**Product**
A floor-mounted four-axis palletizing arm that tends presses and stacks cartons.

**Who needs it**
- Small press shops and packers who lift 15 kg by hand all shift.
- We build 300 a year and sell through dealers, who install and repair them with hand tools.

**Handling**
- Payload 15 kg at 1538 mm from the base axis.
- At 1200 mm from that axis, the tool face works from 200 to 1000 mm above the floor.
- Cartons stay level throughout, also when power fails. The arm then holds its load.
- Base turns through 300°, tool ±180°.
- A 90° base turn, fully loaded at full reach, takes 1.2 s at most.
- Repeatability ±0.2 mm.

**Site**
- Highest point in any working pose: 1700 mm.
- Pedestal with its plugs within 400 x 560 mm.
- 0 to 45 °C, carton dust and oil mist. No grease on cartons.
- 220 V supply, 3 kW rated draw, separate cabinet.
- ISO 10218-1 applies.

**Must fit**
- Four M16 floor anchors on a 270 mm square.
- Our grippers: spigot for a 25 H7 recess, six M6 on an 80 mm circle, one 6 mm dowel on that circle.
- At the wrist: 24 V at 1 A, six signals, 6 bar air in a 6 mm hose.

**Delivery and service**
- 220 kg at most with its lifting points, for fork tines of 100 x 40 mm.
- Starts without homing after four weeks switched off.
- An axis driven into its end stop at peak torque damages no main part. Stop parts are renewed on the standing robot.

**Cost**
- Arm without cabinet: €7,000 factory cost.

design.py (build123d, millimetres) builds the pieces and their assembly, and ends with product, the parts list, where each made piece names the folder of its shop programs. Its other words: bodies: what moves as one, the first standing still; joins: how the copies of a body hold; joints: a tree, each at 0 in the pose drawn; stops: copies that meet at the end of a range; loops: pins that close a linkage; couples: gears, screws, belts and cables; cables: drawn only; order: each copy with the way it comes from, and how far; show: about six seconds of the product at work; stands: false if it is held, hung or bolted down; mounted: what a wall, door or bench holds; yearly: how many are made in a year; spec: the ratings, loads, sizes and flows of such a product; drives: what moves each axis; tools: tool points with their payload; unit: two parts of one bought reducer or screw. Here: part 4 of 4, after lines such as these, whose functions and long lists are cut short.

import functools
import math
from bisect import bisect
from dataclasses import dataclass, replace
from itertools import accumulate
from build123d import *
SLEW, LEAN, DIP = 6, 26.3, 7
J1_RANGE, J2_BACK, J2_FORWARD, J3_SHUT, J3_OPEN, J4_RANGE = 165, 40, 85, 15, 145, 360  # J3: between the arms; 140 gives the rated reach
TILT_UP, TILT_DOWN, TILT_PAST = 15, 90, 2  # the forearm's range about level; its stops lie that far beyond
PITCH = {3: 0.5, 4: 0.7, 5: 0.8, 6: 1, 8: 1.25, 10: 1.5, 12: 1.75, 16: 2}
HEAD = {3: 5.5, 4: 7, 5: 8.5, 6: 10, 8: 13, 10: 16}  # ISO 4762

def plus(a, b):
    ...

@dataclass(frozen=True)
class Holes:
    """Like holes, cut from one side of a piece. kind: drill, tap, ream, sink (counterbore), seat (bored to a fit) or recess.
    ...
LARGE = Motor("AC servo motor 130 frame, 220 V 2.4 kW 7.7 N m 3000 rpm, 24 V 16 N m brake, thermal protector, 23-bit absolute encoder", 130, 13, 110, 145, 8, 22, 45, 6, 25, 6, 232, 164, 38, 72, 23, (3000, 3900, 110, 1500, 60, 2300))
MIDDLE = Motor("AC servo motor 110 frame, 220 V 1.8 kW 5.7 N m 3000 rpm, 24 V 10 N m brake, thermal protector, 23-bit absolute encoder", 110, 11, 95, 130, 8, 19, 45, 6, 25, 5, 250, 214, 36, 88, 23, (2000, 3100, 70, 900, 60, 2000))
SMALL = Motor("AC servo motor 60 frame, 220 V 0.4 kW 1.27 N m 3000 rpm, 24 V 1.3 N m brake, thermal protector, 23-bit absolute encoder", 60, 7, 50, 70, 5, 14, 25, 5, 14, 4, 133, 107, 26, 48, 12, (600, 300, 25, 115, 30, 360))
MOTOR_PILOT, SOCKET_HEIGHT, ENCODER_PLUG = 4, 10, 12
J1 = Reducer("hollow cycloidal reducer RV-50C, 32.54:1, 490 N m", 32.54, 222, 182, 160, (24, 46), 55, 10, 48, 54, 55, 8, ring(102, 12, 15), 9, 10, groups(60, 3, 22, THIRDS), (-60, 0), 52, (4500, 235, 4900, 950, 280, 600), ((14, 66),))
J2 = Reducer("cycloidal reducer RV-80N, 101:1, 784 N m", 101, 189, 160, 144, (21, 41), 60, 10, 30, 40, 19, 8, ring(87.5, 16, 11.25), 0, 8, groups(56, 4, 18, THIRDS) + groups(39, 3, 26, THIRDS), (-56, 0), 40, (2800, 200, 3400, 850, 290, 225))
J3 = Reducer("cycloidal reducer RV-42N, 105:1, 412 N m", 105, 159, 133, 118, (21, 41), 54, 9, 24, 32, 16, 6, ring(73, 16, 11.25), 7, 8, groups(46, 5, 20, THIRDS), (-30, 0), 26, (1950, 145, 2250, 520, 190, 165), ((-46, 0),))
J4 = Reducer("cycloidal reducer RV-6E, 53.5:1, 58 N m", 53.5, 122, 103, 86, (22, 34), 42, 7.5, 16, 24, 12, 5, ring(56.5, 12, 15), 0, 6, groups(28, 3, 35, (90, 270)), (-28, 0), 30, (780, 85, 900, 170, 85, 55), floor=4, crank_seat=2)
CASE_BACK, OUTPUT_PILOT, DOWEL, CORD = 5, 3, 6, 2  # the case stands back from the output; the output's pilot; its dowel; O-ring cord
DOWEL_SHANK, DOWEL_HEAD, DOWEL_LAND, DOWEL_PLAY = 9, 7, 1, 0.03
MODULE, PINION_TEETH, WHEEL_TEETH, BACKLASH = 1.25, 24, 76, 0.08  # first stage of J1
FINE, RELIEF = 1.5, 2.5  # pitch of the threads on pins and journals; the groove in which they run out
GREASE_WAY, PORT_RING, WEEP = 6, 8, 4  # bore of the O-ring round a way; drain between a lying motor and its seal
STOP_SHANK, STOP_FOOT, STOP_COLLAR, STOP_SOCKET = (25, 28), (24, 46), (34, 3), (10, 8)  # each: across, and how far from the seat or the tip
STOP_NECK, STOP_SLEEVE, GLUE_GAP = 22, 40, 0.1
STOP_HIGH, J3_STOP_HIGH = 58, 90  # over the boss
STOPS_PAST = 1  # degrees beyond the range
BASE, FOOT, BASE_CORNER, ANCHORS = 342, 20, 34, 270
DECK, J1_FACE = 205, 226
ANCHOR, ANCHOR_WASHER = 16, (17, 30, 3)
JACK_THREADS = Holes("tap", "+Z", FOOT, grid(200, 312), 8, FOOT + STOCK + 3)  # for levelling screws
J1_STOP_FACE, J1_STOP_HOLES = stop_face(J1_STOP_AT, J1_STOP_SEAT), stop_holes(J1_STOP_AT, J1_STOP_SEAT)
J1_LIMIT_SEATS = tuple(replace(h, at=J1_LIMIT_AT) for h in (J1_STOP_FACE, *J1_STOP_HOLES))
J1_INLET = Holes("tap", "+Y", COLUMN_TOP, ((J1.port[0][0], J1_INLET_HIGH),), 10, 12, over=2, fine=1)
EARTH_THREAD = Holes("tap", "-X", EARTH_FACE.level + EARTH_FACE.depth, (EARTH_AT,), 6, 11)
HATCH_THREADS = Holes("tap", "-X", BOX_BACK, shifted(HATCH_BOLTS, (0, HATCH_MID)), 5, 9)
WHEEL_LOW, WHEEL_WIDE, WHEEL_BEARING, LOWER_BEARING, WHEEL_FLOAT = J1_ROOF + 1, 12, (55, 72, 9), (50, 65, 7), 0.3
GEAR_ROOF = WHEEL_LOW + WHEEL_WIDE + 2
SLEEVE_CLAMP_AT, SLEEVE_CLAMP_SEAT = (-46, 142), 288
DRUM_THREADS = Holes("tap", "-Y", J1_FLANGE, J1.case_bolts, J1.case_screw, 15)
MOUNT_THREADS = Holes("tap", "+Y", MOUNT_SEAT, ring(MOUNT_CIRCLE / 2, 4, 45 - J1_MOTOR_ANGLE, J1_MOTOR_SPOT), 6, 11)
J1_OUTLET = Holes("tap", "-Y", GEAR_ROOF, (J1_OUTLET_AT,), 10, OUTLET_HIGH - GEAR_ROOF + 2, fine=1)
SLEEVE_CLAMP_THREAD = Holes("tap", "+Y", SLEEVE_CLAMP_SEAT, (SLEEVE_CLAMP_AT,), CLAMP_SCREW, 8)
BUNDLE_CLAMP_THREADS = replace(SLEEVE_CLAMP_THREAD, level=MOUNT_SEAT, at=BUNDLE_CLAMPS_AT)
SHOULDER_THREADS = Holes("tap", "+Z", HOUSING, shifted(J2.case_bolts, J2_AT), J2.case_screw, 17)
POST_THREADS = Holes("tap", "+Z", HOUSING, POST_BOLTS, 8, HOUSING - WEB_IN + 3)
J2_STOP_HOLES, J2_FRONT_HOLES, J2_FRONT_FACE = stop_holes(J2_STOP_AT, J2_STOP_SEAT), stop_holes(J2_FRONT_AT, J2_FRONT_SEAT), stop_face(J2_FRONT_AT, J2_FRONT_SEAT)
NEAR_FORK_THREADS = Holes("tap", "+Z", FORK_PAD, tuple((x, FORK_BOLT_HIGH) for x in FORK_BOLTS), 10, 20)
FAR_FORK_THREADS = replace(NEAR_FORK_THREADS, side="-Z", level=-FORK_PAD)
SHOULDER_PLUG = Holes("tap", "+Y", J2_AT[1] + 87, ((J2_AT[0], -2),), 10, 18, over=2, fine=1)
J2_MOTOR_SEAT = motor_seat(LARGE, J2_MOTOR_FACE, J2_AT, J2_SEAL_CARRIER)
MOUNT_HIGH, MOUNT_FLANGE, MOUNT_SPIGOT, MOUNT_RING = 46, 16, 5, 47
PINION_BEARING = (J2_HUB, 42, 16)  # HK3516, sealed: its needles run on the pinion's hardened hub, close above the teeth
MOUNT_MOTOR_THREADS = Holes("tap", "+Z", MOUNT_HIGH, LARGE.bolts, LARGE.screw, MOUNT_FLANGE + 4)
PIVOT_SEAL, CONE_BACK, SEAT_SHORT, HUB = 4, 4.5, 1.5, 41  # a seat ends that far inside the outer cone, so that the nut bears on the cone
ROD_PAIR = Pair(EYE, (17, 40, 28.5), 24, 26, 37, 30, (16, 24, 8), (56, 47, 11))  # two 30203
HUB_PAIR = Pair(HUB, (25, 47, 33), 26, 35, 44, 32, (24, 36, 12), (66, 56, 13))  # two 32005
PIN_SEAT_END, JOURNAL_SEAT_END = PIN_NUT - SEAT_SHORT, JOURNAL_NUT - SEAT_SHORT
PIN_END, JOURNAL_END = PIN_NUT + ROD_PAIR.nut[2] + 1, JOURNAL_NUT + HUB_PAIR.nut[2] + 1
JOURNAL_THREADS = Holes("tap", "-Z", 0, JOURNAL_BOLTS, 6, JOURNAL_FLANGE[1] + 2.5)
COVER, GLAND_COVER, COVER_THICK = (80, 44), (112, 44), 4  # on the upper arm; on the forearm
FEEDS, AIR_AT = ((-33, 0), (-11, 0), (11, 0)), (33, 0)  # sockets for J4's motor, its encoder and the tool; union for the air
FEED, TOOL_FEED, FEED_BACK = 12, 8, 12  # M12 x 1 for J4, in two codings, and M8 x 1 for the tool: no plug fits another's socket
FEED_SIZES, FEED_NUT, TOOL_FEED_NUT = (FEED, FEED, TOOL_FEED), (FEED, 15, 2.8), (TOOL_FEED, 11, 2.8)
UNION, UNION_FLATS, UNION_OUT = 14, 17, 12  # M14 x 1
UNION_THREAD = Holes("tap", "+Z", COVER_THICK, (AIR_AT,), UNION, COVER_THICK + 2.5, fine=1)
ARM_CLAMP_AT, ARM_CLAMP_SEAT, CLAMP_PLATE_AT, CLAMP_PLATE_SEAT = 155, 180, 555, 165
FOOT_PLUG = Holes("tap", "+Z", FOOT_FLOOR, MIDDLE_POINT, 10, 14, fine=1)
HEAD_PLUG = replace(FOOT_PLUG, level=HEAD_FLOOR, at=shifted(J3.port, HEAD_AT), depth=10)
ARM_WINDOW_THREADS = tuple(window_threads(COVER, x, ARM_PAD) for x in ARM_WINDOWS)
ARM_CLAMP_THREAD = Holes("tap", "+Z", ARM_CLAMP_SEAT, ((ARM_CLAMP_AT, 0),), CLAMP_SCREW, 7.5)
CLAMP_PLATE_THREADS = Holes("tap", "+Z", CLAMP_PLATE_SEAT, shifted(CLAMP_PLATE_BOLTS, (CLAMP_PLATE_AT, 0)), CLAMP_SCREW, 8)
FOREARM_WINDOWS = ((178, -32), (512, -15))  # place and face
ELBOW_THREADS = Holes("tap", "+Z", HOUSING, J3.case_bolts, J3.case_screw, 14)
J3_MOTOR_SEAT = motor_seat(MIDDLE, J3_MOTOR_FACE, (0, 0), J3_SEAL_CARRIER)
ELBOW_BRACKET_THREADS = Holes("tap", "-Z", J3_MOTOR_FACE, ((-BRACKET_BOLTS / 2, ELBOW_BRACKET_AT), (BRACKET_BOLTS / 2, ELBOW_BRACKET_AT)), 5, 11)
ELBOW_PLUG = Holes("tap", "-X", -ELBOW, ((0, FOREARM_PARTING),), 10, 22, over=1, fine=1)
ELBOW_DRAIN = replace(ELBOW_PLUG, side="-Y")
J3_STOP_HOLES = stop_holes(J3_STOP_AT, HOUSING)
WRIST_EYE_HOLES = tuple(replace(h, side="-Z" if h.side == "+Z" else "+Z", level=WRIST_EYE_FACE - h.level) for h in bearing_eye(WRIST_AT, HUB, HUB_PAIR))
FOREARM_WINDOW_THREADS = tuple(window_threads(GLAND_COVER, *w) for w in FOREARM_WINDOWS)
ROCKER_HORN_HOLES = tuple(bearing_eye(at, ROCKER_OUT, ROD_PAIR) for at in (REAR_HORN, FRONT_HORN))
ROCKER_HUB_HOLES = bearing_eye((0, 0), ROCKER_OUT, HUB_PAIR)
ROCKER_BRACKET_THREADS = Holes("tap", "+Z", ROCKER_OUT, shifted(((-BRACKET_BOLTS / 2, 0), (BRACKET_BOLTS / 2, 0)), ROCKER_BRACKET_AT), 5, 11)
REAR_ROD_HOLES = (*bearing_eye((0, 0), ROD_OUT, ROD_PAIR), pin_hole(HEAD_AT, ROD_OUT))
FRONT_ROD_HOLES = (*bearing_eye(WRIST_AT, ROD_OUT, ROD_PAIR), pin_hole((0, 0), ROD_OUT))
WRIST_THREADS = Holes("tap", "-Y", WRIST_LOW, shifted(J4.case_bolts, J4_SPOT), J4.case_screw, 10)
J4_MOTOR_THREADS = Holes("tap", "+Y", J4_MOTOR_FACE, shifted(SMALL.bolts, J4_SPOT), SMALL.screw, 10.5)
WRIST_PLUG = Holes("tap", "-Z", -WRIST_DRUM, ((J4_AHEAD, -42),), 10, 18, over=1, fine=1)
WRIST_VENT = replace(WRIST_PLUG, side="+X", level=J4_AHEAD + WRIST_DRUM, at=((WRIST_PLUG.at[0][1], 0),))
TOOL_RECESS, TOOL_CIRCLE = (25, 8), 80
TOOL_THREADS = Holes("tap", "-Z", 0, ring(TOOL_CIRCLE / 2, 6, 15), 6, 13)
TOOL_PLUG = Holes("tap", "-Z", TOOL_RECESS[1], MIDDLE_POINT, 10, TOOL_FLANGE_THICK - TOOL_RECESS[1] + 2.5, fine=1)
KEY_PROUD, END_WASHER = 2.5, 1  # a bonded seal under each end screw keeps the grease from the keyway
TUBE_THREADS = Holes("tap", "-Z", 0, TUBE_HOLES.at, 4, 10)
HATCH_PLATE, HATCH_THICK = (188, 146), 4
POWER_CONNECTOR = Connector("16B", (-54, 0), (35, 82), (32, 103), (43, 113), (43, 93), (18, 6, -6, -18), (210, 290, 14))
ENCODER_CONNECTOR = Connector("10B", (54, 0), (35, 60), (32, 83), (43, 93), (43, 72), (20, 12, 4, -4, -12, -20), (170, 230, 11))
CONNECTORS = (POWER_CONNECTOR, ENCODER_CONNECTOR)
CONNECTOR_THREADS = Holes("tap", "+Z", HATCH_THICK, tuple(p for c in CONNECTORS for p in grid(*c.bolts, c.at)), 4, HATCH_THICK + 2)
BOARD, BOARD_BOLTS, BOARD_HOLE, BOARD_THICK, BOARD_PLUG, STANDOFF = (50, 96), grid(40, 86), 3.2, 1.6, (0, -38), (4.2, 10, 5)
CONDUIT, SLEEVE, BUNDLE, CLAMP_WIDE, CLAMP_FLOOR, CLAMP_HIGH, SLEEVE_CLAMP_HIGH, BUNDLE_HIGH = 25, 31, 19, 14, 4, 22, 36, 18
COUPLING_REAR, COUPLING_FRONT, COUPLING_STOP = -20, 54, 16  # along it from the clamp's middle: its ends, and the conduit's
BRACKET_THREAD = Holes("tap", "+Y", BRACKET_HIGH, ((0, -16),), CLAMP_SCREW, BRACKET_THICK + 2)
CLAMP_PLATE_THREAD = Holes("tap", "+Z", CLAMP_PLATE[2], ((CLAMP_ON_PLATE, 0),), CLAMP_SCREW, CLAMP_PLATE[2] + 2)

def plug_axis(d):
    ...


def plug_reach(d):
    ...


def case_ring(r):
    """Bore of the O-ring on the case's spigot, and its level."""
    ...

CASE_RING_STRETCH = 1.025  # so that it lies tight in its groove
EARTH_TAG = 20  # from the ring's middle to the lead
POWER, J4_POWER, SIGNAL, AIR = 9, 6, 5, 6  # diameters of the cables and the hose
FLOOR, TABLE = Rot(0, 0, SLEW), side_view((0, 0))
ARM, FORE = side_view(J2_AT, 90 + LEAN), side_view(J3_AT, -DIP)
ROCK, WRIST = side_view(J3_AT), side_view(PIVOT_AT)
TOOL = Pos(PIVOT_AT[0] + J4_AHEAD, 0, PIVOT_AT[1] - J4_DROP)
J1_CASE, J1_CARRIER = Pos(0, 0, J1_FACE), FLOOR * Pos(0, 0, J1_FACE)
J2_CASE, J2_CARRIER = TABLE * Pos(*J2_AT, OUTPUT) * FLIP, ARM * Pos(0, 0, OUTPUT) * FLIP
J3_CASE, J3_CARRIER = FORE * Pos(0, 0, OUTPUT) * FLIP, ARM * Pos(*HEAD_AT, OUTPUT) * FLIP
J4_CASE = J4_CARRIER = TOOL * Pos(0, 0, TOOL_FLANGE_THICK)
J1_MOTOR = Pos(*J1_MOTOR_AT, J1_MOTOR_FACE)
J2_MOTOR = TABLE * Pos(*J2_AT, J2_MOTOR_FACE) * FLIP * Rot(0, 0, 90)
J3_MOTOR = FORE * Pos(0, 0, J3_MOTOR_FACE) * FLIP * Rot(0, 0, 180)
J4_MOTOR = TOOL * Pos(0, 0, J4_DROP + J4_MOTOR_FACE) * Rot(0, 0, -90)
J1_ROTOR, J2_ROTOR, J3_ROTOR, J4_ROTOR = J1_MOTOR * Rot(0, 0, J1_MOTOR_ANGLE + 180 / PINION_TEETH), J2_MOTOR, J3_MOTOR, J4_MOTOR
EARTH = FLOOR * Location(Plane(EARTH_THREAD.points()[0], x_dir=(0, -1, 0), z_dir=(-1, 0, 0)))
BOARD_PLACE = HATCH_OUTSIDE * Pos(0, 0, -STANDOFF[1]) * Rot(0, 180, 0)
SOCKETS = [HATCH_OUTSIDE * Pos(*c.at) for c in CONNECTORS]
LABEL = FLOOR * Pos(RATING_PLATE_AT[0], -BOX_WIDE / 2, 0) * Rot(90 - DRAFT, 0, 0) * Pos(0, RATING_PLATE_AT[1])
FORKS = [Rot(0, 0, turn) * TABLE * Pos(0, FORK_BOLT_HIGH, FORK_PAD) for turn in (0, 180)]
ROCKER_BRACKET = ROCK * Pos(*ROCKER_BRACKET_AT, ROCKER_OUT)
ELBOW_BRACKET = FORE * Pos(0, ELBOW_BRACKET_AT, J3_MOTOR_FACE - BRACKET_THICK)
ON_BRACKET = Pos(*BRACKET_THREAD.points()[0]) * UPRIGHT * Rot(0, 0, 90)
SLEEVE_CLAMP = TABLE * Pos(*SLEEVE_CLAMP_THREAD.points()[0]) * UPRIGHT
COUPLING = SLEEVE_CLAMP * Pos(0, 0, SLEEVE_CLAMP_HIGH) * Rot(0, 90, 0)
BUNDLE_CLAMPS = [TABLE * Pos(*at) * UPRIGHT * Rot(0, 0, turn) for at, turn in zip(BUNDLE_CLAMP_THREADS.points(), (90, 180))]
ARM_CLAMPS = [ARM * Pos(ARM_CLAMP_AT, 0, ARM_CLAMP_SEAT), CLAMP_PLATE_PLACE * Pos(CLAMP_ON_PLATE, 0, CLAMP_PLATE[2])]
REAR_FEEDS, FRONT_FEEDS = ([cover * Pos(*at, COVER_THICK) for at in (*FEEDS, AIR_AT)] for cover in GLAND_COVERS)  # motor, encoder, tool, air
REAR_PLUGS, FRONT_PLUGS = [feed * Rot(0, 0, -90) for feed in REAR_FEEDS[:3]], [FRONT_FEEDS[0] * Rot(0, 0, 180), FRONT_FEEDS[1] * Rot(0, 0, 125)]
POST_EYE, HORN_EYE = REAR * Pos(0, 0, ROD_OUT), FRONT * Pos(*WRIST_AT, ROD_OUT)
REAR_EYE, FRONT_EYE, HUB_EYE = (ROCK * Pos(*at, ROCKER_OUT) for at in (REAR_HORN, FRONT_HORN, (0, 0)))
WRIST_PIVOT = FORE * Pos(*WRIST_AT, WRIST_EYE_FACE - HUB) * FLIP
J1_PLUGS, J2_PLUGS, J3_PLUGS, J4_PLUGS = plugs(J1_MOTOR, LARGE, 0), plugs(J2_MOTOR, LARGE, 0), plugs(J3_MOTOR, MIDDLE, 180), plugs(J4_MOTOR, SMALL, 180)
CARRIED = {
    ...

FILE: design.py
    "J1 rotor": {"J1 motor rotor": 1, "J1 key": 1, "J1 pinion": 1, "J1 end screw": 1, "J1 end seal": 1},
    "J2 rotor": {"J2 motor rotor": 1, "J2 key": 1, "J2 input gear": 1, "J2 end screw": 1, "J2 end seal": 1},
    "J3 rotor": {"J3 motor rotor": 1, "J3 key": 1, "J3 input gear": 1, "J3 end screw": 1, "J3 end seal": 1},
    "J4 rotor": {"J4 motor rotor": 1, "J4 key": 1, "J4 input gear": 1, "J4 end screw": 1, "J4 end seal": 1},
}


def own(body, *pieces):
    """The names of the copies of these pieces on that body."""
    names = []
    for piece in pieces:
        before = sum(CARRIED[b].get(piece, 0) for b in list(CARRIED)[: list(CARRIED).index(body)])
        names += [f"{piece}-{before + k + 1}" for k in range(CARRIED[body].get(piece, 0))]
    return names


def every(*pieces):
    return [name for body in CARRIED for name in own(body, *pieces)]


def xyz(place, x=0, y=0, z=0):
    return [round(v, 3) for v in (place * Pos(x, y, z)).position]


def way(place, x=0, y=0, z=0):
    return [round(a - b, 4) for a, b in zip((place * Pos(x, y, z)).position, place.position)]


def made(folder, material, finish, *threads):
    listed = [t for h in threads for t in (h.threads() if isinstance(h, Holes) else [h])]
    return {"folder": folder, "material": material, "finish": finish, **({"threads": listed} if listed else {})}


def bought(name, material, finish, grams, *threads):
    listed = [t for h in threads for t in (h.threads() if isinstance(h, Holes) else [h])]
    return {"bought": name, "material": material, "finish": finish, "grams": grams, **({"threads": listed} if listed else {})}


def thread(male, d, pitch, a, b):
    return {"male": male, "d": d, "pitch": pitch, "from": list(a), "to": list(b)}


ORANGE, BLACK = "#e2582b paint", "#15171a paint"
IRON, ALLOY, SHEET, SHAFT = "ductile iron", "aluminium A356", "mild steel S235", "alloy steel 42CrMo4"  # the foundry delivers A356 in temper T6, and the rocker in EN-GJS-700-2

PIN_THREAD = thread(True, ROD_PAIR.nut[0], FINE, (0, 0, PIN_END), (0, 0, PIN_SEAT_END + RELIEF))
JOURNAL_THREAD = thread(True, HUB_PAIR.nut[0], FINE, (0, 0, JOURNAL_END), (0, 0, JOURNAL_SEAT_END + RELIEF))
STOP_THREAD = thread(True, STOP_FOOT[0], FINE, (0, 0, -STOP_FOOT[1]), (0, 0, -STOP_SHANK[1] - RELIEF))
MOTOR_PARTS = ("motor housing", "motor stator", "motor bearing", "motor brake", "motor encoder", "motor rotor")
REDUCER_PARTS = ("reducer case", "main bearing", "reducer carrier", "cycloid disc", "crankshaft")
LOWER_RINGS = ("centre bearing inner ring", "centre bearing outer ring")  # of the hollow reducer alone


def motor_pieces(joint, m):
    name = f"{joint} {m.name}"
    sockets = [thread(True, d, 1, (x, y + SOCKET_HEIGHT, z), (x, y + 3, z)) for (x, y, z), d in zip(m.sockets, (m.power_plug, ENCODER_PLUG))]
    looks = (("aluminium", "#1b1d1f paint"), ("copper", "copper"), ("steel", "steel"), ("steel", "zinc steel"), ("PBT", "green plastic"), ("steel", "steel"))
    threads = {"motor housing": sockets, "motor rotor": [m.shaft_thread]}
    return {**{f"{joint} {part}": bought(name, *look, grams, *threads.get(part, ())) for part, look, grams in zip(MOTOR_PARTS, looks, m.grams)},
            f"{joint} key": bought(f"parallel key DIN 6885 A {m.key}x{m.key}x{m.key_length}", "steel", "steel", round(m.key**2 * m.key_length / 135)),
            f"{joint} end seal": bought(f"bonded sealing washer for M{m.end_screw}, {HEAD[m.end_screw]} x {END_WASHER}, with NBR lip", "steel", "zinc steel", m.end_screw**2 / 100)}


def reducer_pieces(joint, r, paint):
    parts = (*REDUCER_PARTS, "centre gear" if r is J1 else "input gear")
    finishes, threads = {"reducer case": paint, "cycloid disc": "blackened steel"}, {"reducer carrier": [r.output_threads, *[TUBE_THREADS] * (r is J1)]}
    return {**{f"{joint} {part}": bought(r.name, "steel", finishes.get(part, "steel"), grams, *threads.get(part, ())) for part, grams in zip(parts, r.grams)},
            f"{joint} case O-ring": bought(f"O-ring NBR, {CORD} mm cord, free bore {case_ring(r)[0] / CASE_RING_STRETCH:.0f}, stretched into its groove", "rubber NBR", "black rubber", 2),
            f"{joint} face O-ring": {"bought": f"ORING {r.face_ring:g}x{CORD}"}}


def connector_pieces(kind, c, modules):
    name = f"heavy-duty connector size {c.size}, {modules} and earth, with gasket, hood, levers and split cable grip"
    looks = {"socket": ("aluminium", "#5b5f63 paint"), "hood": ("aluminium", "#5b5f63 paint"), "harness clamp": ("PA6", "black plastic")}
    return {f"{kind} {part}": bought(name, *look, grams) for (part, look), grams in zip(looks.items(), c.grams)}


def bearing_pieces(size, name, sizes, grams):
    name += ", {} x {} x {}".format(*sizes)
    return {f"{size} bearing {part} ring": bought(name, "steel", "steel", g) for part, g in zip(("inner", "outer"), grams)}


def plug_piece(what, d, grams):
    return bought(f"keyed angle plug M{d}, {what}", "zinc", "black plastic", grams, thread(False, d, 1, (0, 0, 3), (0, 0, SOCKET_HEIGHT + 0.5)))


def feed_piece(what, d, grams):
    return bought(f"keyed rear-mounted panel socket M{d}, {what}, with seal", "brass", "zinc steel", grams, thread(True, d, 1, (0, 0, SOCKET_HEIGHT), (0, 0, -2)))


def nut_piece(name, size, pitch, grams):
    return bought(f"{name} M{size[0]}x{pitch}, {size[1]} across flats", "steel", "zinc steel", grams, thread(False, size[0], pitch, (0, 0, 0), (0, 0, size[2])))


J4_POLES, ENCODER_POLES, TOOL_POLES = "power coding, 6 poles, 250 V 12 A", "A-coded, 8 poles, 30 V 2 A", "8 poles, 30 V 1.5 A"
NEAR, FAR, UP, DOWN = [0, -1, 0], [0, 1, 0], [0, 0, 1], [0, 0, -1]
BEHIND = way(FLOOR, x=-1)


def put(copies, source, travel=60):
    return {"put": [copies] if isinstance(copies, str) else copies, "from": source, "travel": travel}


def group(name, first, *steps):
    return {"group": name, "steps": [{"put": [first] if isinstance(first, str) else first}, *steps]}


def unit(joint, parts):
    return every(*[f"{joint} {part}" for part in parts])


def motor_group(joint, rotor, gear):
    """The motor with its key and gear."""
    return group(f"{joint} motor", unit(joint, MOTOR_PARTS), put(f"{joint} key-1", way(rotor, x=1), 80), put(gear, way(rotor, z=-1), 45),
                 put(f"{joint} end seal-1", way(rotor, z=-1), 15), put(f"{joint} end screw-1", way(rotor, z=-1), 50))


def reducer_group(joint, place, *steps):
    """The reducer with its O-rings."""
    front = way(place, z=-1)
    return group(f"{joint} reducer", unit(joint, REDUCER_PARTS + LOWER_RINGS), put(f"{joint} case O-ring-1", way(place, z=1), 30), put(f"{joint} face O-ring-1", front, 10), *steps)


# Each pivot: the body with the pin, the body with the bearings, and which of that body's eyes it is.
ROD_PIVOTS = {"post": ("turntable", "rear rod", 0), "rear": ("rear rod", "rocker", 0), "front": ("front rod", "rocker", 1), "horn": ("wrist", "front rod", 0)}
HUB_PIVOTS = {"hub": ("upper arm", "rocker", 0), "wrist": ("wrist", "forearm", 0)}
HOLDER = {"turntable": "Rod post-1", "rear rod": "Rear rod-1", "front rod": "Front rod-1", "wrist": "Wrist housing-1", "rocker": "Rocker-1", "forearm": "Forearm-1"}


def pivot(name):
    """Its copies: shaft, cones, cups, seal, spacer, nut, cap and cap screws, and the link that they sit in."""
    size = "Rod" if name in ROD_PIVOTS else "Hub"
    inner, outer, k = {**ROD_PIVOTS, **HUB_PIVOTS}[name]
    cap = {("Rod", "rocker"): "Horn cap", ("Hub", "forearm"): "Wrist cap"}.get((size, outer), f"{size} cap")
    return {"shaft": own(inner, "Rod pin" if size == "Rod" else "Journal")[0], "cones": own(inner, f"{size} bearing inner ring")[0], "cups": own(outer, f"{size} bearing outer ring")[k],
            "seal": own(outer, f"{size} seal")[k], "spacer": own(inner, "Rod spacer"), "nut": own(inner, f"{size} nut")[0], "cap": own(outer, cap)[k],
            "screws": own(outer, f"{cap} screw")[4 * k : 4 * k + 4], "eye": HOLDER[outer]}


def bearings_in(name, source):
    """The pair from the cap's side, and the seal from the other."""
    p = pivot(name)
    return [put([p["cones"], p["cups"]], source, 45), put(p["seal"], [-v for v in source], 10)]


def eye_up(name):
    """A rod's or horn's bearings and seal."""
    return [*bearings_in(name, NEAR), put(pivot(name)["spacer"], FAR, 10)]


def pin_in(name):
    return put(pivot(name)["shaft"], FAR, 100)


def close(name, source):
    p = pivot(name)
    return [put(p["nut"], source, 20), put(p["cap"], source, 25), put(p["screws"], source, 20)]


def clamp_on(body, k, place, clamp=None):
    return [put(clamp or own(body, "Conduit clamp")[k], way(place, z=1), 20), put(own(body, "Bracket clamp screw" if body in ("rocker", "forearm") else "Clamp screw")[k], way(place, z=1), 70)]


def plugs_on(body, joint, motor):
    return put(every(f"{joint} power plug", f"{joint} encoder plug"), way(motor, y=1), 15)


def stop_in(joint, source, k=1):
    """The sleeve is glued onto its pin on the bench; the two are screwed in as one."""
    name = f"{joint} stop {k}"
    return [group(name, f"{joint} stop pin-{k}", put(f"{joint} stop sleeve-{k}", source, 95)), put(f"@{name}", source, 55)]


def seal_carrier_in(joint, seal):
    return [group(f"{joint} seal carrier", f"{joint} seal carrier-1", put(seal, FAR, 10)), put(f"@{joint} seal carrier", NEAR, 90)]


def gland_cover_on(k):
    """A cover with the sockets of the forearm's own leads, and the air union."""
    sockets = [every(f"{kind} feed-through")[k] for kind in ("Power", "Encoder", "Tool")]
    nuts = [*every("Feed-through nut")[2 * k : 2 * k + 2], every("Tool feed-through nut")[k]]
    return [group(f"gland cover {k + 1}", every("Gland cover")[k], put(sockets, NEAR, 20), put(nuts, FAR, 15), put(every("Air union")[k], FAR, 20)),
            put(f"@gland cover {k + 1}", FAR, 20)]


def fork_group(k):
    return group(f"fork bracket {k + 1}", every("Fork plate")[k], put(every("Fork loop")[2 * k : 2 * k + 2], way(FORKS[k], z=1), 20), put(every("Fork tie")[k], UP, 20))


def hinge(name, on_body, moves, at, axis, **more):
    return {"name": name, "type": "hinge", "on": on_body, "moves": moves, "at": at, "axis": axis, **more}


def via(body, place, *points):
    return [(body, Vector(xyz(place, *p))) for p in points]


def lay(d, finish, *runs, radius=0):
    """A cable through corners, each rounded to 3.3 diameters or to radius."""
    corners = [c for run in runs for c in run]
    ways = [(b - a).normalized() for (_, a), (_, b) in zip(corners, corners[1:])]
    through = [(*corners[0], ways[0])]
    for (body, at), before, after in zip(corners[1:], ways, ways[1:]):
        bend, middle = math.radians(before.get_angle(after)), (before + after).normalized()
        r = radius or 3.3 * d
        if bend < 0.01:
            through.append((body, at, after))
            continue
        apex = at + (after - before).normalized() * r * (1 / math.cos(bend / 2) - 1)
        through += [(body, at - before * r * math.tan(bend / 2), before), *[(body, apex, middle)] * (bend > 0.8), (body, at + after * r * math.tan(bend / 2), after)]
    through.append((*corners[-1], ways[-1]))
    return {"d": d, "finish": finish, "through": [[body, [round(v, 2) for v in at], [round(v, 4) for v in to]] for body, at, to in through]}


def from_socket(socket, lead, lane):
    """From the back of a base connector round a loop and up into the cable tube; lane: its place in the tube.
    The loop takes the twist of J1, and lets the connector plate come out by a hand's breadth."""
    loop, pin = (62 + 2 * lane[0], 3 * lane[1]), CONNECTORS[socket].pins[lead]
    return (*via("base", SOCKETS[socket], (0, pin, -HATCH_THICK - 5), (0, pin, -70)),
            *via("base", Pos(), (*loop, 52 + pin), (*loop, 128 + lane[0]), (*lane, 176 + lane[0] / 2), (*lane, J1_FACE - 10)))


def to_motor(d, socket, lead, lane, spot, ahead, plug):
    """J1 and J2: out of the tube and through the front clamp; spot: the place in it."""
    clamp = via("turntable", BUNDLE_CLAMPS[0], *[(x, -spot[0], BUNDLE_HIGH + spot[1]) for x in (-46 - spot[0], ahead)])
    return lay(d, GREY, from_socket(socket, lead, lane), via("turntable", Pos(), (*lane, clamp[0][1].Z)), clamp, plug)


def to_plug(body, place, d, run):
    return via(body, place, (plug_reach(d) + run, 0, plug_axis(d)), (plug_reach(d), 0, plug_axis(d)))


def through_clamp(body, place, before, after):
    return via(body, place, (before, 0, CLAMP_HIGH), (after, 0, CLAMP_HIGH))


def beside(corners, offset):
    """The corners of a line that runs parallel to one through these; offset: how far beside it it starts."""
    line = [corners[0] + offset]
    for a, b, c in zip(corners, corners[1:], corners[2:]):
        before, after = (b - a).normalized(), (c - b).normalized()
        mitre = offset - before * offset.dot(before + after) / before.dot(before + after)
        line.append(b + mitre)
        offset = mitre - after * mitre.dot(after)
    return [*line, corners[-1] + offset]


def into_sleeve(d, finish, socket, lead, spot):
    """J3, J4 and the tool, tied in one bundle: out of the tube, back through the rear clamp, up behind the web and over into the sleeve."""
    behind, beyond, arch = (Vector(xyz(place, *at)) for place, at in ((BUNDLE_CLAMPS[1], (-27, 0, BUNDLE_HIGH)), (BUNDLE_CLAMPS[1], (44, 0, BUNDLE_HIGH)), (SLEEVE_MOUTH, (0, 0, 22))))
    middle = [Vector(*BUNDLE_LANE, J1_FACE), Vector(*BUNDLE_LANE, behind.Z), behind, beyond, Vector(beyond.X, beyond.Y, arch.Z), arch, SLEEVE_MOUTH.position]
    run = [("turntable", at) for at in beside(middle, Vector(*spot))[1:]]
    return lay(d, finish, from_socket(socket, lead, plus(BUNDLE_LANE, spot)), run, radius=3.3 * POWER)


def from_conduit(spot, ahead, *corners):
    """Out of the conduit's end and forward, behind the stop's ear."""
    x, y, z = ELBOW_MOUTH
    return via("forearm", FORE, (x + spot[0], y + spot[1], z), (x + spot[0], y + spot[1], z + ahead), *corners)


def through_forearm(d, finish, k, aside, deep):
    """The forearm's own leads, from a socket or union on one cover to its like on the other; aside, deep: their place in the hollow."""
    (near, near_face), (far, far_face), x = *FOREARM_WINDOWS, (*FEEDS, AIR_AT)[k][0]
    return lay(d, finish, via("forearm", FORE, (near + x, 0, near_face + FEED_BACK), (near + x, 0, deep), (near + x + 40, aside, deep),
                              (far - x - 40, aside, deep), (far - x, 0, deep), (far - x, 0, far_face + FEED_BACK)))


# Electrics. Mains breaker, drives, brake relays, the fused 24 V supply and the two-channel stop circuit are in the cabinet, which is
# left out: its stop buttons drop the drives' contactors and the brake relays, and the spring brakes close.
#   rail                   source                              carries
#   motor, 3 x 220 V       four drives, power connector        J1, J2: 10 A, 30 A peak; J3: 7.5 A, 22 A peak; J4: 2.8 A, 8.4 A peak
#   brake, 24 V DC         four relays, power connector        J1, J2: 0.9 A; J3: 0.7 A; J4: 0.3 A
#   encoder, 5 V DC        four drives, encoder connector      0.12 A each; the RS-485 pair also reports the motor's thermal protector
#   back-up, 3.6 V DC      lithium cell on the battery board   0.06 mA each while the cabinet is off; fuse of 100 mA and diode
#   tool, 24 V DC          fused output, encoder connector     1.5 A and six signals, to the capped M8 socket on the forearm's front cover
#   air, 6 bar             the site, encoder connector         hose 6 x 4, to the free union on the forearm's front cover
#   earth                  power connector                     a lead to the screw in the base; one core to each motor
# The power connector has a 400 V module for each axis: J1 to J3 each 3 x 40 A for the phases and 4 x 10 A for the brake, J4 6 x 16 A for both.
#   J1, J2 and J3 motor and brake: 4 G 1.5 + 2 x 0.5, 9 mm; J4: 4 G 0.5 + 2 x 0.25, 6 mm; each encoder: 3 x 2 x 0.2, shielded, 5 mm; tool: 8 x 0.25, 5 mm
# The harness is in three parts, each made and tested on the bench with its contacts on. The main one, of nine leads and the hose, is fed
# down the J1 tube's liner contacts first, clamped to the turntable beside its mouth, and laid into a slit sleeve and conduit, which a coupling
# joins on the turntable; it ends in plugs at the J1 to J3 motors and the forearm's rear cover.
# The second lies in the forearm between the sockets of its two covers. The third is the two short leads to the J4 motor.
JACKET, GREY, HOSE = "#141517 plastic", "#5d6166 plastic", "#22252a plastic"
CONDUIT_BEND, CONDUIT_END = 3.05 * CONDUIT, 14
# The conduit's free loop over the J3 motor takes the forearm's tilt. Its corners: out of the rocker's clamp, on the forearm, and out of the elbow's clamp.
TILT_LOOP_LEAD, TILT_LOOP_AT, TILT_LOOP_RETURN = 30, (-170, 145, -165), 220
ELBOW_CLAMP, ROCKER_CLAMP = ELBOW_BRACKET * ON_BRACKET, ROCKER_BRACKET * ON_BRACKET
ELBOW_MOUTH = tuple((FORE.inverse() * ELBOW_CLAMP * Pos(-CONDUIT_END, 0, CLAMP_HIGH)).position)
SLEEVE_HIGH = SLEEVE_CLAMP_SEAT + SLEEVE_CLAMP_HIGH
SLEEVE_RUN = via("turntable", TABLE, (-147, 424, 60), (-163, SLEEVE_HIGH, SLEEVE_CLAMP_AT[1])) + via("turntable", COUPLING, (0, 0, -CLAMP_WIDE / 2 - 3))
SLEEVE_MOUTH = Location(Plane(SLEEVE_RUN[0][1], z_dir=SLEEVE_RUN[0][1] - SLEEVE_RUN[1][1]))
BUNDLE_LANE = (-1, -7)
CABLES = [
    to_motor(POWER, 0, 0, (-7, 10), (-5, 0.5), 32, to_plug("turntable", J1_PLUGS[0], LARGE.power_plug, 36)),
    to_motor(POWER, 0, 1, (10, 1), (4, 3), 30, to_plug("turntable", J2_PLUGS[0], LARGE.power_plug, 26)),
    to_motor(SIGNAL, 1, 0, (5, 9), (-1, -6.5), 50, to_plug("turntable", J1_PLUGS[1], ENCODER_PLUG, 66)),
    to_motor(SIGNAL, 1, 1, (11, -7), (4, -5), 26, to_plug("turntable", J2_PLUGS[1], ENCODER_PLUG, 26)),
    into_sleeve(POWER, JACKET, 0, 2, (-3.5, 3)), into_sleeve(J4_POWER, JACKET, 0, 3, (-4, -5)), into_sleeve(SIGNAL, JACKET, 1, 2, (6.5, 2.5)),
    into_sleeve(SIGNAL, JACKET, 1, 3, (1, -7)), into_sleeve(SIGNAL, JACKET, 1, 4, (3, 6)), into_sleeve(AIR, HOSE, 1, 5, (5, -3)),
    lay(SLEEVE, "#7b8087 plastic", SLEEVE_RUN, radius=3.02 * SLEEVE),
    lay(CONDUIT, JACKET, via("turntable", COUPLING, (0, 0, COUPLING_STOP)), via("turntable", TABLE, (30, SLEEVE_HIGH, SLEEVE_CLAMP_AT[1]), (146, 314, 184)), via("upper arm", ARM, (0, 0, ARM_CLAMP_SEAT + CLAMP_HIGH)),
        through_clamp("upper arm", ARM_CLAMPS[0], 0, 60), through_clamp("upper arm", ARM_CLAMPS[1], -60, 30), via("rocker", ROCK, (22, 70, 212)), through_clamp("rocker", ROCKER_CLAMP, -92, TILT_LOOP_LEAD),
        via("forearm", FORE, TILT_LOOP_AT), through_clamp("forearm", ELBOW_CLAMP, TILT_LOOP_RETURN, -CONDUIT_END), radius=CONDUIT_BEND),
    lay(POWER, JACKET, from_conduit((0, 5), 31, (76, 120, -21)), to_plug("forearm", J3_PLUGS[0], MIDDLE.power_plug, 36)),
    lay(SIGNAL, JACKET, from_conduit((7, 0), 18, (58, 110, -34)), to_plug("forearm", J3_PLUGS[1], ENCODER_PLUG, 36)),
    lay(J4_POWER, JACKET, from_conduit((4, -6), 25), to_plug("forearm", REAR_PLUGS[0], FEED, 64)),
    lay(SIGNAL, JACKET, from_conduit((-3, -7), 33), to_plug("forearm", REAR_PLUGS[1], FEED, 72)),
    lay(SIGNAL, JACKET, from_conduit((-2, -2), 40, (90, 107, -13)), to_plug("forearm", REAR_PLUGS[2], TOOL_FEED, 86)),
    lay(AIR, HOSE, from_conduit((-7, 0), 44, (120, 122, -8), (FOREARM_WINDOWS[0][0] + AIR_AT[0], 96, -88)), via("forearm", REAR_FEEDS[3], (0, 0, 36), (0, 0, UNION_OUT))),
    through_forearm(J4_POWER, JACKET, 0, 14, 24), through_forearm(SIGNAL, JACKET, 1, -14, 24), through_forearm(SIGNAL, JACKET, 2, 8, 15), through_forearm(AIR, HOSE, 3, -8, 18),
    lay(J4_POWER, JACKET, to_plug("forearm", FRONT_PLUGS[0], FEED, 30)[::-1], via("wrist", WRIST, (0, 0, -74), (160, 0, -50)), to_plug("wrist", J4_PLUGS[0], SMALL.power_plug, 24)),
    lay(SIGNAL, JACKET, to_plug("forearm", FRONT_PLUGS[1], FEED, 14)[::-1], via("wrist", WRIST, (0, 0, -84), (156, 0, -60)), to_plug("wrist", J4_PLUGS[1], ENCODER_PLUG, 36)),
    # The cell's lead, and the earth lead, whose loop lets the connector plate come out.
    lay(4, "red rubber", via("base", BOARD_PLACE, (*BOARD_PLUG, 9), (*BOARD_PLUG, 32)), via("base", SOCKETS[1], (-10, -24, -42), (-10, -24, -HATCH_THICK - 5))),
    lay(4, "#8fae2b plastic", via("base", EARTH, (0, EARTH_TAG, 3), (0, 44, 3), (0, 44, -69)), via("base", SOCKETS[0], (11, 34, -119), (11, 34, -HATCH_THICK - 5))),
]

ELBOW_ANGLE = 90 - LEAN - DIP
product = {
    "name": "Four-axis palletizing robot",
    "yearly": 300,
    "pieces": {
        "Base": made("base", IRON, BLACK, EARTH_THREAD, HATCH_THREADS, JACK_THREADS, J1_INLET, J1_STOP_HOLES[1], J1_LIMIT_SEATS[-1]),
        "Turntable": made("turntable", IRON, ORANGE, DRUM_THREADS, J1_OUTLET, MOUNT_THREADS, SLEEVE_CLAMP_THREAD, BUNDLE_CLAMP_THREADS, SHOULDER_THREADS, SHOULDER_PLUG, POST_THREADS,
                          NEAR_FORK_THREADS, FAR_FORK_THREADS, J2_MOTOR_SEAT[-1], J2_STOP_HOLES[1], J2_FRONT_HOLES[1]),
        "Motor mount": made("motor_mount", ALLOY, ORANGE, MOUNT_MOTOR_THREADS),
        "Rod post": made("rod_post", IRON, ORANGE),
        "Upper arm": made("upper_arm", IRON, ORANGE, FOOT_PLUG, HEAD_PLUG, *ARM_WINDOW_THREADS, ARM_CLAMP_THREAD, CLAMP_PLATE_THREADS),
        "Forearm": made("forearm", ALLOY, ORANGE, ELBOW_THREADS, J3_MOTOR_SEAT[-1], ELBOW_BRACKET_THREADS, ELBOW_PLUG, ELBOW_DRAIN, WRIST_EYE_HOLES[2], *FOREARM_WINDOW_THREADS, J3_STOP_HOLES[1]),
        "Rocker": made("rocker", IRON, BLACK, *[eye[2] for eye in (*ROCKER_HORN_HOLES, ROCKER_HUB_HOLES)], ROCKER_BRACKET_THREADS),
        "Rear rod": made("rear_rod", ALLOY, ORANGE, REAR_ROD_HOLES[2]),
        "Front rod": made("front_rod", ALLOY, ORANGE, FRONT_ROD_HOLES[2]),
        "Wrist housing": made("wrist_housing", ALLOY, ORANGE, WRIST_THREADS, J4_MOTOR_THREADS, WRIST_PLUG, WRIST_VENT),
        "Tool flange": made("tool_flange", "steel C45", ORANGE, TOOL_THREADS, TOOL_PLUG),
        "Rod pin": made("rod_pin", SHAFT, "blackened steel", PIN_THREAD),
        "Journal": made("journal", SHAFT, "blackened steel", JOURNAL_THREAD, JOURNAL_THREADS),
        "J1 stop pin": made("stop_pin", SHAFT, BLACK, STOP_THREAD),
        "J2 stop pin": made("stop_pin", SHAFT, ORANGE, STOP_THREAD),
        "J3 stop pin": made("j3_stop_pin", SHAFT, BLACK, STOP_THREAD),
        "Rod spacer": made("rod_spacer", "steel C45", "blackened steel"),
        "J2 seal carrier": made("j2_seal_carrier", "aluminium 6061-T6", "aluminium"),
        "J3 seal carrier": made("j3_seal_carrier", "aluminium 6061-T6", "aluminium"),
        "Rod cap": made("rod_cap", "aluminium 6061-T6", ORANGE),
        "Horn cap": made("rod_cap", "aluminium 6061-T6", BLACK),
        "Hub cap": made("hub_cap", "aluminium 6061-T6", BLACK),
        "Wrist cap": made("hub_cap", "aluminium 6061-T6", ORANGE),
        "J1 pinion": made("j1_pinion", "case-hardening steel 16MnCr5", "steel"),
        "Cable tube": made("cable_tube", "steel C45", "blackened steel"),
        "Tube liner": made("tube_liner", "acetal (POM)", "black plastic"),
        "Fork plate": made("fork_plate", SHEET, BLACK),
        "Fork loop": made("fork_loop", SHEET, BLACK),
        "Fork tie": made("fork_tie", SHEET, BLACK),
        "Connector plate": made("connector_plate", SHEET, BLACK, CONNECTOR_THREADS),
        "Connector gasket": made("connector_gasket", "foam", "black rubber"),
        "Battery board": made("battery_board", "FR4", "green plastic"),
        "Rating plate": made("rating_plate", "aluminium 5052-H32", "aluminium"),
        "Core cover": made("core_cover", "aluminium 5052-H32", ORANGE),
        "Gland cover": made("gland_cover", "aluminium 5052-H32", ORANGE, UNION_THREAD),
        "Conduit bracket": made("conduit_bracket", SHEET, BLACK, BRACKET_THREAD),
        "Clamp plate": made("clamp_plate", SHEET, BLACK, CLAMP_PLATE_THREAD),
        **motor_pieces("J1", LARGE), **motor_pieces("J2", LARGE), **motor_pieces("J3", MIDDLE), **motor_pieces("J4", SMALL),
        **reducer_pieces("J1", J1, BLACK), **reducer_pieces("J2", J2, ORANGE), **reducer_pieces("J3", J3, ORANGE), **reducer_pieces("J4", J4, ORANGE),
        **{f"{j} power plug": plug_piece("6 poles, 250 V 30 A", LARGE.power_plug, 110) for j in ("J1", "J2", "J3")},
        "J4 power plug": plug_piece(J4_POLES, SMALL.power_plug, 30),
        **{f"{j} encoder plug": plug_piece(ENCODER_POLES, ENCODER_PLUG, 30) for j in ("J1", "J2", "J3", "J4")},
        "Forearm power plug": plug_piece(J4_POLES, FEED, 30), "Power feed-through": feed_piece(J4_POLES, FEED, 16),
        "Forearm encoder plug": plug_piece(ENCODER_POLES, FEED, 30), "Encoder feed-through": feed_piece(ENCODER_POLES, FEED, 16),
        "Tool plug": plug_piece(TOOL_POLES, TOOL_FEED, 12), "Tool feed-through": feed_piece(TOOL_POLES, TOOL_FEED, 8),
        "Feed-through nut": nut_piece("panel nut", FEED_NUT, 1, 2), "Tool feed-through nut": nut_piece("panel nut", TOOL_FEED_NUT, 1, 1),
        "Socket cap": bought(f"screw cap for a panel socket M{TOOL_FEED}", "PA6", "black plastic", 1, thread(False, TOOL_FEED, 1, (0, 0, 3), (0, 0, SOCKET_HEIGHT + 0.5))),
        "Air union": bought(f"push-in bulkhead union for {AIR} mm hose, M{UNION}x1, 10 bar", "brass", "zinc steel", 22, thread(True, UNION, 1, (0, 0, 0), (0, 0, -COVER_THICK - FEED_BACK))),
        **bearing_pieces("Rod", "matched DB pair of tapered roller bearings 30203 with spacer rings, light preload, C0 18.6 kN each", ROD_PAIR.bearing, (50, 125)),
        **bearing_pieces("Hub", "matched DB pair of tapered roller bearings 32005 with spacer rings, light preload, C0 32.5 kN each", HUB_PAIR.bearing, (95, 160)),
        **{f"{size} seal": bought(f"grease seal {pair.track}x{pair.lip}x{PIVOT_SEAL} NBR", "rubber NBR", "black rubber", grams) for size, pair, grams in (("Rod", ROD_PAIR, 3), ("Hub", HUB_PAIR, 5))},
        **bearing_pieces("Gear", "sealed ball bearing 6811-2RS", WHEEL_BEARING, (35, 48)),
        **{f"J1 {part}": bought(J1.name, "steel", "steel", grams) for part, grams in zip(LOWER_RINGS, (26, 26))},
        "Pinion bearing": bought("sealed drawn-cup needle bearing HK3516-2RS, {} x {} x {}".format(*PINION_BEARING), "steel", "steel", 32),
        "Tube seal": bought("shaft seal DIN 3760 45x60x7 NBR", "rubber NBR", "black rubber", 16),
        "Pinion seal": bought("shaft seal DIN 3760 35x47x7 NBR", "rubber NBR", "black rubber", 11),
        "J3 seal": bought("shaft seal DIN 3760 30x42x7 NBR", "rubber NBR", "black rubber", 9),
        "J4 seal": bought("shaft seal DIN 3760 25x50x7 NBR", "rubber NBR", "black rubber", 17),
        "Mount O-ring": {"bought": f"ORING {MOUNT_RING}x{CORD}"},
        "Port O-ring": {"bought": f"ORING {PORT_RING}x{CORD}"},
        "Grease plug": bought("screw plug DIN 906 M10x1", "steel", "zinc steel", 4, thread(True, 10, 1, (0, 0, 0), (0, 0, -8))),

        **{f"{j} stop sleeve": bought(f"polyurethane bush {STOP_NECK} x {STOP_SLEEVE} x {high - STOP_COLLAR[1]}, 90 Shore A", "polyurethane", finish, grams)
           for j, high, finish, grams in (("J1", STOP_HIGH, "black plastic", 58), ("J2", STOP_HIGH, ORANGE, 58), ("J3", J3_STOP_HIGH, "black plastic", 92))},
        **connector_pieces("Power", POWER_CONNECTOR, "400 V in every module, three of 3 x 40 A + 4 x 10 A, one of 6 x 16 A"),
        **connector_pieces("Encoder", ENCODER_CONNECTOR, f"160 V, two modules of 17 x 10 A, one for {AIR} mm air hose"),
        "Conduit clamp": bought(f"conduit clamp for {CONDUIT} mm", "PA6", "black plastic", 9),
        "Sleeve clamp": bought("conduit clamp for 31 mm", "PA6", "black plastic", 11),
        "Conduit coupling": bought(f"split coupling with locking claws, from corrugated conduit {CONDUIT} to sleeve {SLEEVE}", "PA6", "#7b8087 plastic", 28),
        "Bundle clamp": bought("cable clamp for 19 mm", "PA6", "black plastic", 8),
        "Earth terminal": bought("crimp ring terminal M6, serrated", "copper", "zinc steel", 2),
        "Standoff": bought(f"blind self-clinching standoff M3x{STANDOFF[1]}", "steel", "zinc steel", 1, thread(False, 3, PITCH[3], (0, 0, STANDOFF[1]), (0, 0, STANDOFF[1] - STANDOFF[2]))),
        "Rod nut": nut_piece("all-metal self-locking thin nut", ROD_PAIR.nut, FINE, 19),
        "Hub nut": nut_piece("all-metal self-locking thin nut", HUB_PAIR.nut, FINE, 62),
        "Anchor bolt": bought(f"hexagon-head floor anchor, {ANCHOR} mm", "steel", "zinc steel", 72),
        "Anchor washer": {"bought": f"ISO7089 M{ANCHOR}", "finish": "zinc steel"},
        "Output dowel": bought(f"diamond locating dowel pin, hardened and ground, shank {DOWEL} s6 x {DOWEL_SHANK}, head {DOWEL - DOWEL_PLAY:g} x {DOWEL_HEAD}", "steel", "steel", 3),
        "Post dowel": {"bought": "ISO2338 8x24"},
        "J1 output screw": {"bought": "ISO4762 M10x35"},
        "Tube screw": {"bought": "ISO4762 M4x12"},
        "Earth screw": {"bought": "ISO4762 M6x10"},
        "Plate screw": {"bought": "ISO4762 M5x10", "finish": BLACK},
        "Connector screw": {"bought": "ISO4762 M4x8"},
        "Board screw": {"bought": "ISO4762 M3x5"},
        "J1 case screw": {"bought": "ISO4762 M8x25"},
        "Mount screw": {"bought": "ISO4762 M6x40"},
        "J1 motor screw": {"bought": "ISO4762 M8x25"},
        "Post screw": {"bought": "ISO4762 M8x30", "finish": ORANGE},
        "J2 case screw": {"bought": "ISO4762 M8x35", "finish": ORANGE},
        "J2 motor screw": {"bought": "ISO4762 M8x25"},
        "Clamp screw": {"bought": "ISO4762 M4x10"},
        "Fork screw": {"bought": "ISO4762 M10x25", "finish": BLACK},
        "J2 output screw": {"bought": "ISO4762 M8x35", "finish": ORANGE},
        "J3 output screw": {"bought": "ISO4762 M8x30", "finish": ORANGE},
        "Journal screw": {"bought": "ISO4762 M6x25"},
        "Cover screw": {"bought": "ISO4762 M4x10", "finish": ORANGE},
        "Clamp plate screw": {"bought": "ISO4762 M4x12", "finish": BLACK},
        "J3 case screw": {"bought": "ISO4762 M6x25", "finish": ORANGE},
        "J3 motor screw": {"bought": "ISO4762 M8x25"},
        "Wrist cap screw": {"bought": "ISO4762 M3x10", "finish": ORANGE},
        "Bracket screw": {"bought": "ISO4762 M5x12"},
        "Bracket clamp screw": {"bought": "ISO4762 M4x8"},
        "Wrist screw": {"bought": "ISO4762 M6x20", "finish": ORANGE},
        "J4 case screw": {"bought": "ISO4762 M5x20", "finish": ORANGE},
        "J4 motor screw": {"bought": "ISO4762 M5x16"},
        "J4 output screw": {"bought": "ISO4762 M6x25"},
        "Hub cap screw": {"bought": "ISO4762 M3x10", "finish": BLACK},
        "Horn cap screw": {"bought": "ISO4762 M3x10", "finish": BLACK},
        "Rod cap screw": {"bought": "ISO4762 M3x10", "finish": ORANGE},
        "J1 end screw": {"bought": "ISO4762 M6x40"},
        "J2 end screw": {"bought": "ISO4762 M6x30"},
        "J3 end screw": {"bought": "ISO4762 M5x30"},
        "J4 end screw": {"bought": "ISO4762 M4x16"},
    },
    "bodies": {body: own(body, *pieces) for body, pieces in CARRIED.items()},
    # All screws are set with thread locker, which also seals the connector screws and the air unions; it is not listed
    "joins": [
        *[[pivot(p)[part], pivot(p)["eye"], "press"] for p in (*ROD_PIVOTS, *HUB_PIVOTS) for part in ("cups", "seal")],
        *[[sleeve_, pin, "glue"] for j in ("J1", "J2", "J3") for sleeve_, pin in zip(every(f"{j} stop sleeve"), every(f"{j} stop pin"))],
        ["Gear bearing inner ring-1", "J1 centre gear-1", "press"], ["Pinion bearing-1", "Motor mount-1", "press"],
        ["Tube seal-1", "Turntable-1", "press"], ["Pinion seal-1", "Motor mount-1", "press"], ["J4 seal-1", "Wrist housing-1", "press"],
        ["J2 seal carrier-1", "Turntable-1", "press"], ["Pinion seal-2", "J2 seal carrier-1", "press"], ["J3 seal carrier-1", "Forearm-1", "press"], ["J3 seal-1", "J3 seal carrier-1", "press"],
        ["Tube liner-1", "Cable tube-1", "press"], ["Conduit coupling-1", "Sleeve clamp-1", "clamp"],
        *[[dowel, link, "press"] for dowel, link in zip(every("Output dowel"), ("Base-1", "Upper arm-1", "Upper arm-1", "Tool flange-1"))],
        *[[dowel, "Turntable-1", "press"] for dowel in every("Post dowel")],
        *[[standoff, "Connector plate-1", "press"] for standoff in every("Standoff")],  # their heads are clinched into the plate
        # MIG fillet welds
        *[[loop, every(piece)[k // 2], "weld"] for k, loop in enumerate(every("Fork loop")) for piece in ("Fork plate", "Fork tie")],
        ["Rating plate-1", "Base-1", "glue"],
    ],
    # The ranges are the controller's; buffers lie 1 degree past both ends of J1, J2 and J3.
    "joints": [
        hinge("J1", "base", "turntable", [0, 0, J1_FACE + J1.front], UP, range=[SLEW - J1_RANGE, SLEW + J1_RANGE]),
        hinge("J2", "turntable", "upper arm", xyz(J2_CASE, z=J2.front), NEAR, range=[round(-J2_FORWARD - LEAN, 1), round(J2_BACK - LEAN, 1)]),
        hinge("J3", "upper arm", "forearm", xyz(J3_CASE, z=J3.front), NEAR, range=[round(J3_SHUT - ELBOW_ANGLE, 1), round(J3_OPEN - ELBOW_ANGLE, 1)], after={"J2": -66}),
        hinge("wrist pivot", "forearm", "wrist", xyz(WRIST_PIVOT, z=-HUB_PAIR.middle), NEAR),
        hinge("J4", "wrist", "flange", xyz(J4_CASE, z=J4.front), UP, range=[-J4_RANGE, J4_RANGE]),
        hinge("rocker pivot", "upper arm", "rocker", xyz(HUB_EYE, z=-HUB_PAIR.middle), NEAR),
        hinge("rear rod pivot", "turntable", "rear rod", xyz(POST_EYE, z=-ROD_PAIR.middle), NEAR),
        hinge("front rod pivot", "rocker", "front rod", xyz(FRONT_EYE, z=-ROD_PAIR.middle), NEAR),
        hinge("J1 centre gear", "turntable", "J1 centre gear", [0, 0, GEAR_ROOF + WHEEL_BEARING[2] / 2], UP),
        *[hinge(f"{j} rotor", body, f"{j} rotor", xyz(motor, z=m.frame / 20 + 2), axis) for j, body, motor, m, axis in
          (("J1", "turntable", J1_MOTOR, LARGE, UP), ("J2", "turntable", J2_MOTOR, LARGE, NEAR), ("J3", "forearm", J3_MOTOR, MIDDLE, NEAR), ("J4", "wrist", J4_MOTOR, SMALL, UP))],
    ],
    "stops": [{"joint": j, "at": round(at, 1), "between": [striker, sleeve_]} for j, at, striker, sleeve_ in (
        ("J1", SLEW - J1_RANGE - STOPS_PAST, "Turntable-1", "J1 stop sleeve-1"), ("J1", SLEW + J1_RANGE + STOPS_PAST, "Turntable-1", "J1 stop sleeve-1"),
        ("J2", J2_BACK + STOPS_PAST - LEAN, "Upper arm-1", "J2 stop sleeve-1"), ("J2", -J2_FORWARD - STOPS_PAST - LEAN, "Upper arm-1", "J2 stop sleeve-2"),
        ("J3", J3_SHUT - STOPS_PAST - ELBOW_ANGLE, "Upper arm-1", "J3 stop sleeve-1"), ("J3", J3_OPEN + STOPS_PAST - ELBOW_ANGLE, "Upper arm-1", "J3 stop sleeve-1"),
        ("front rod pivot", DIP + TILT_UP + TILT_PAST, "Rocker-1", "J3 stop sleeve-1"), ("front rod pivot", DIP - TILT_DOWN - TILT_PAST, "Rocker-1", "J3 stop sleeve-1"))],
    "loops": [
        {"between": ["rear rod", "rocker"], "at": xyz(REAR_EYE, z=-ROD_PAIR.middle), "axis": NEAR},
        {"between": ["front rod", "wrist"], "at": xyz(HORN_EYE, z=-ROD_PAIR.middle), "axis": NEAR},
    ],
    "couples": [
        {"follows": "J1 centre gear", "drive": "J1", "ratio": -J1.ratio, "between": ["J1 centre gear-1", "J1 reducer carrier-1"], "unit": True},
        {"follows": "J1 rotor", "drive": "J1 centre gear", "ratio": -WHEEL_TEETH / PINION_TEETH, "between": ["J1 pinion-1", "J1 centre gear-1"]},
        *[{"follows": f"{j} rotor", "drive": j, "ratio": ratio, "between": [f"{j} input gear-1", f"{j} crankshaft-1"], "unit": True} for j, ratio in (("J2", J2.ratio), ("J3", -J3.ratio), ("J4", J4.ratio))],
    ],
    # Motor torque x ratio x 0.8, or the reducer's rating where that is less.
    "drives": [{"joint": j, "by": [f"{j} motor stator-1", f"{j} motor rotor-1"], "rated": rated, "peak": peak, "speed": speed, "brake": True}
               for j, rated, peak, speed in (("J1", 490, 1225, 174), ("J2", 620, 1860, 165), ("J3", 412, 1029, 155), ("J4", 54, 117, 330))],
    "tools": [{"on": "Tool flange-1", "at": xyz(TOOL), "payload_kg": 15}],
    "cables": CABLES,  # sleeve and conduit stand among them, and the leads that run inside these are not drawn
    "order": [
        group("cable tube", "Cable tube-1", put("Tube liner-1", UP, 115)),
        reducer_group("J1", J1_CASE, put("@cable tube", DOWN, 115), put(every("Tube screw"), DOWN, 20),
                      group("centre gear", "J1 centre gear-1", put(every("Gear bearing inner ring", "Gear bearing outer ring"), UP, 15)),
                      put("@centre gear", UP, 65)),
        group("turntable", "Turntable-1", put("Tube seal-1", DOWN, 90), put("@J1 reducer", DOWN, 100), put(every("J1 case screw"), DOWN, 50)),
        group("pedestal", "Base-1", put(own("base", "Output dowel"), UP, 35), put("Port O-ring-1", UP, 25), put("@turntable", UP, 40), put(every("J1 output screw"), DOWN, 230)),
        {"put": ["@pedestal"]}, put(every("Anchor washer"), UP, 10), put(every("Anchor bolt"), UP, 55),
        put(own("base", "Grease plug"), way(FLOOR, y=1), 15), put(own("turntable", "Grease plug"), UP, 15),
        *[step for k in (1, 2) for step in clamp_on("turntable", k, BUNDLE_CLAMPS[k - 1], f"Bundle clamp-{k}")],
        group("motor mount", "Motor mount-1", put("Mount O-ring-1", DOWN, 10), put("Pinion bearing-1", UP, 50), put("Pinion seal-1", UP, 35)), put("@motor mount", UP, 20), put(every("Mount screw"), UP, 60),
        motor_group("J1", J1_ROTOR, "J1 pinion-1"), put("@J1 motor", UP, 90), put(every("J1 motor screw"), UP, 240),
        put(every("Post dowel"), NEAR, 20), put("Rod post-1", NEAR, 30), put(every("Post screw"), NEAR, 40),
        *seal_carrier_in("J2", "Pinion seal-2"), reducer_group("J2", J2_CASE), put("@J2 reducer", NEAR, 40), put(every("J2 case screw"), NEAR, 45),
        motor_group("J2", J2_ROTOR, "J2 input gear-1"), put("@J2 motor", FAR, 80), put(every("J2 motor screw"), FAR, 240),
        group("upper arm", "Upper arm-1", put(own("upper arm", "Output dowel"), FAR, 20), put("Journal-1", NEAR, 30), put(own("upper arm", "Journal screw"), FAR, 35),
              put(every("Core cover"), FAR, 10), put(own("upper arm", "Cover screw"), FAR, 20), put("Port O-ring-2", FAR, 10)),
        put("@upper arm", NEAR, 20), put(every("J2 output screw"), NEAR, 100),
        reducer_group("J3", J3_CASE), motor_group("J3", J3_ROTOR, "J3 input gear-1"),
        group("forearm", "Forearm-1", *seal_carrier_in("J3", "J3 seal-1"), put("@J3 reducer", NEAR, 40), put(every("J3 case screw"), NEAR, 50), put("@J3 motor", FAR, 80), put(every("J3 motor screw"), FAR, 260),
              *bearings_in("wrist", FAR), *gland_cover_on(0), *gland_cover_on(1), put(own("forearm", "Cover screw"), FAR, 20),
              *[put(plug, source, 15) for plug, source in zip(own("forearm", "Grease plug"), (way(FORE, x=-1), way(FORE, y=-1)))]),
        put("@forearm", FAR, 60), put(every("J3 output screw"), NEAR, 70), put(own("upper arm", "Grease plug"), NEAR, 70),
        reducer_group("J4", J4_CASE), motor_group("J4", J4_ROTOR, "J4 input gear-1"), group("tool flange", "Tool flange-1", put(own("flange", "Output dowel"), UP, 20)),
        group("wrist", "Wrist housing-1", put("Journal-2", FAR, 20), put(own("wrist", "Wrist screw"), NEAR, 30), put("J4 seal-1", DOWN, 50), put("@J4 reducer", DOWN, 30), put(every("J4 case screw"), DOWN, 30),
              put("@J4 motor", UP, 50), put(every("J4 motor screw"), UP, 140), put("@tool flange", DOWN, 15), put(every("J4 output screw"), DOWN, 35), put(own("flange", "Grease plug"), DOWN, 25),
              *[put(plug, source, 15) for plug, source in zip(own("wrist", "Grease plug"), (FAR, way(WRIST, x=1)))]),
        put("@wrist", NEAR, 140), *close("wrist", FAR),
        # Each link goes onto one shaft alone. The rods are then swung up behind the rocker's horns, and pinned one after the other.
        pin_in("post"), group("rear rod", "Rear rod-1", *eye_up("post")), put("@rear rod", NEAR, 45), *close("post", NEAR),
        pin_in("horn"), group("front rod", "Front rod-1", *eye_up("horn")), put("@front rod", NEAR, 45), *close("horn", NEAR),
        group("rocker", "Rocker-1", *bearings_in("hub", NEAR), *eye_up("rear"), *eye_up("front")), put("@rocker", NEAR, 50), *close("hub", NEAR),
        pin_in("rear"), *close("rear", NEAR), pin_in("front"), *close("front", NEAR),
        # The stops go in as they are renewed, on the built robot; that of J3 through the rocker's window.
        *stop_in("J1", UP), *stop_in("J2", NEAR), *stop_in("J2", NEAR, 2), *stop_in("J3", NEAR),
        *clamp_on("turntable", 0, SLEEVE_CLAMP, "Sleeve clamp-1"), put("Conduit coupling-1", way(COUPLING, z=-1), 65),
        put("Clamp plate-1", NEAR, 15), put(every("Clamp plate screw"), NEAR, 20), *clamp_on("upper arm", 0, ARM_CLAMPS[0]), *clamp_on("upper arm", 1, ARM_CLAMPS[1]),
        put(own("rocker", "Conduit bracket"), NEAR, 40), put(own("rocker", "Bracket screw"), NEAR, 15), *clamp_on("rocker", 0, ROCKER_BRACKET * ON_BRACKET),
        put(own("forearm", "Conduit bracket"), way(FORE, y=1), 30), put(own("forearm", "Bracket screw"), FAR, 15), *clamp_on("forearm", 0, ELBOW_BRACKET * ON_BRACKET),
        plugs_on("turntable", "J1", J1_MOTOR), plugs_on("turntable", "J2", J2_MOTOR), plugs_on("forearm", "J3", J3_MOTOR), plugs_on("wrist", "J4", J4_MOTOR),
        put(every("Forearm power plug", "Forearm encoder plug", "Tool plug", "Socket cap"), FAR, 15),
        group("connector plate", "Connector plate-1", put(every("Standoff"), BEHIND, 15), put("Battery board-1", way(FLOOR, x=1), 10), put(every("Board screw"), way(FLOOR, x=1), 10),
              *[put([f"{kind} {part}-1" for part in ("socket", "hood", "harness clamp")], BEHIND, 50) for kind in ("Power", "Encoder")], put(every("Connector screw"), BEHIND, 100)),
        put("Earth terminal-1", BEHIND, 55), put("Earth screw-1", BEHIND, 65), put("Connector gasket-1", BEHIND, 10), put("@connector plate", BEHIND, 50), put(every("Plate screw"), BEHIND, 20),
        put("Rating plate-1", way(LABEL, z=1), 10),
        *[step for k in (0, 1) for step in (fork_group(k), put(f"@fork bracket {k + 1}", way(FORKS[k], z=1), 20), put(every("Fork screw")[4 * k : 4 * k + 4], way(FORKS[k], z=1), 30))],
    ],
    "show": [
        {"move": {"J2": -80, "J3": 45}, "seconds": 1.3},
        {"move": {"J2": -30, "J3": 25}, "seconds": 1},
        {"move": {"J1": 100, "J4": -190}, "seconds": 1.3},
        {"move": {"J2": -70, "J3": 62}, "seconds": 1},
        {"move": {"J1": 0, "J2": 0, "J3": 0, "J4": 0}, "seconds": 1.6},
    ],
    "stands": False,
    "mounted": ["Base-1", *every("Anchor bolt")],  # the four bolts go into the floor, or the pallet
    # The watts are the cabinet's rated draw, estimated; the motors' ratings add up to 7 kW.
    "spec": {"grams": 186000, "volts": 220, "watts": 3000, "mates": [["Base-1", f"holes {ANCHORS}"], ["Tool flange-1", f"PCD {TOOL_CIRCLE}"]],
             "loads": [{"on": "Tool flange-1", "newtons": 150, "way": DOWN, "at": xyz(TOOL)}]},
}
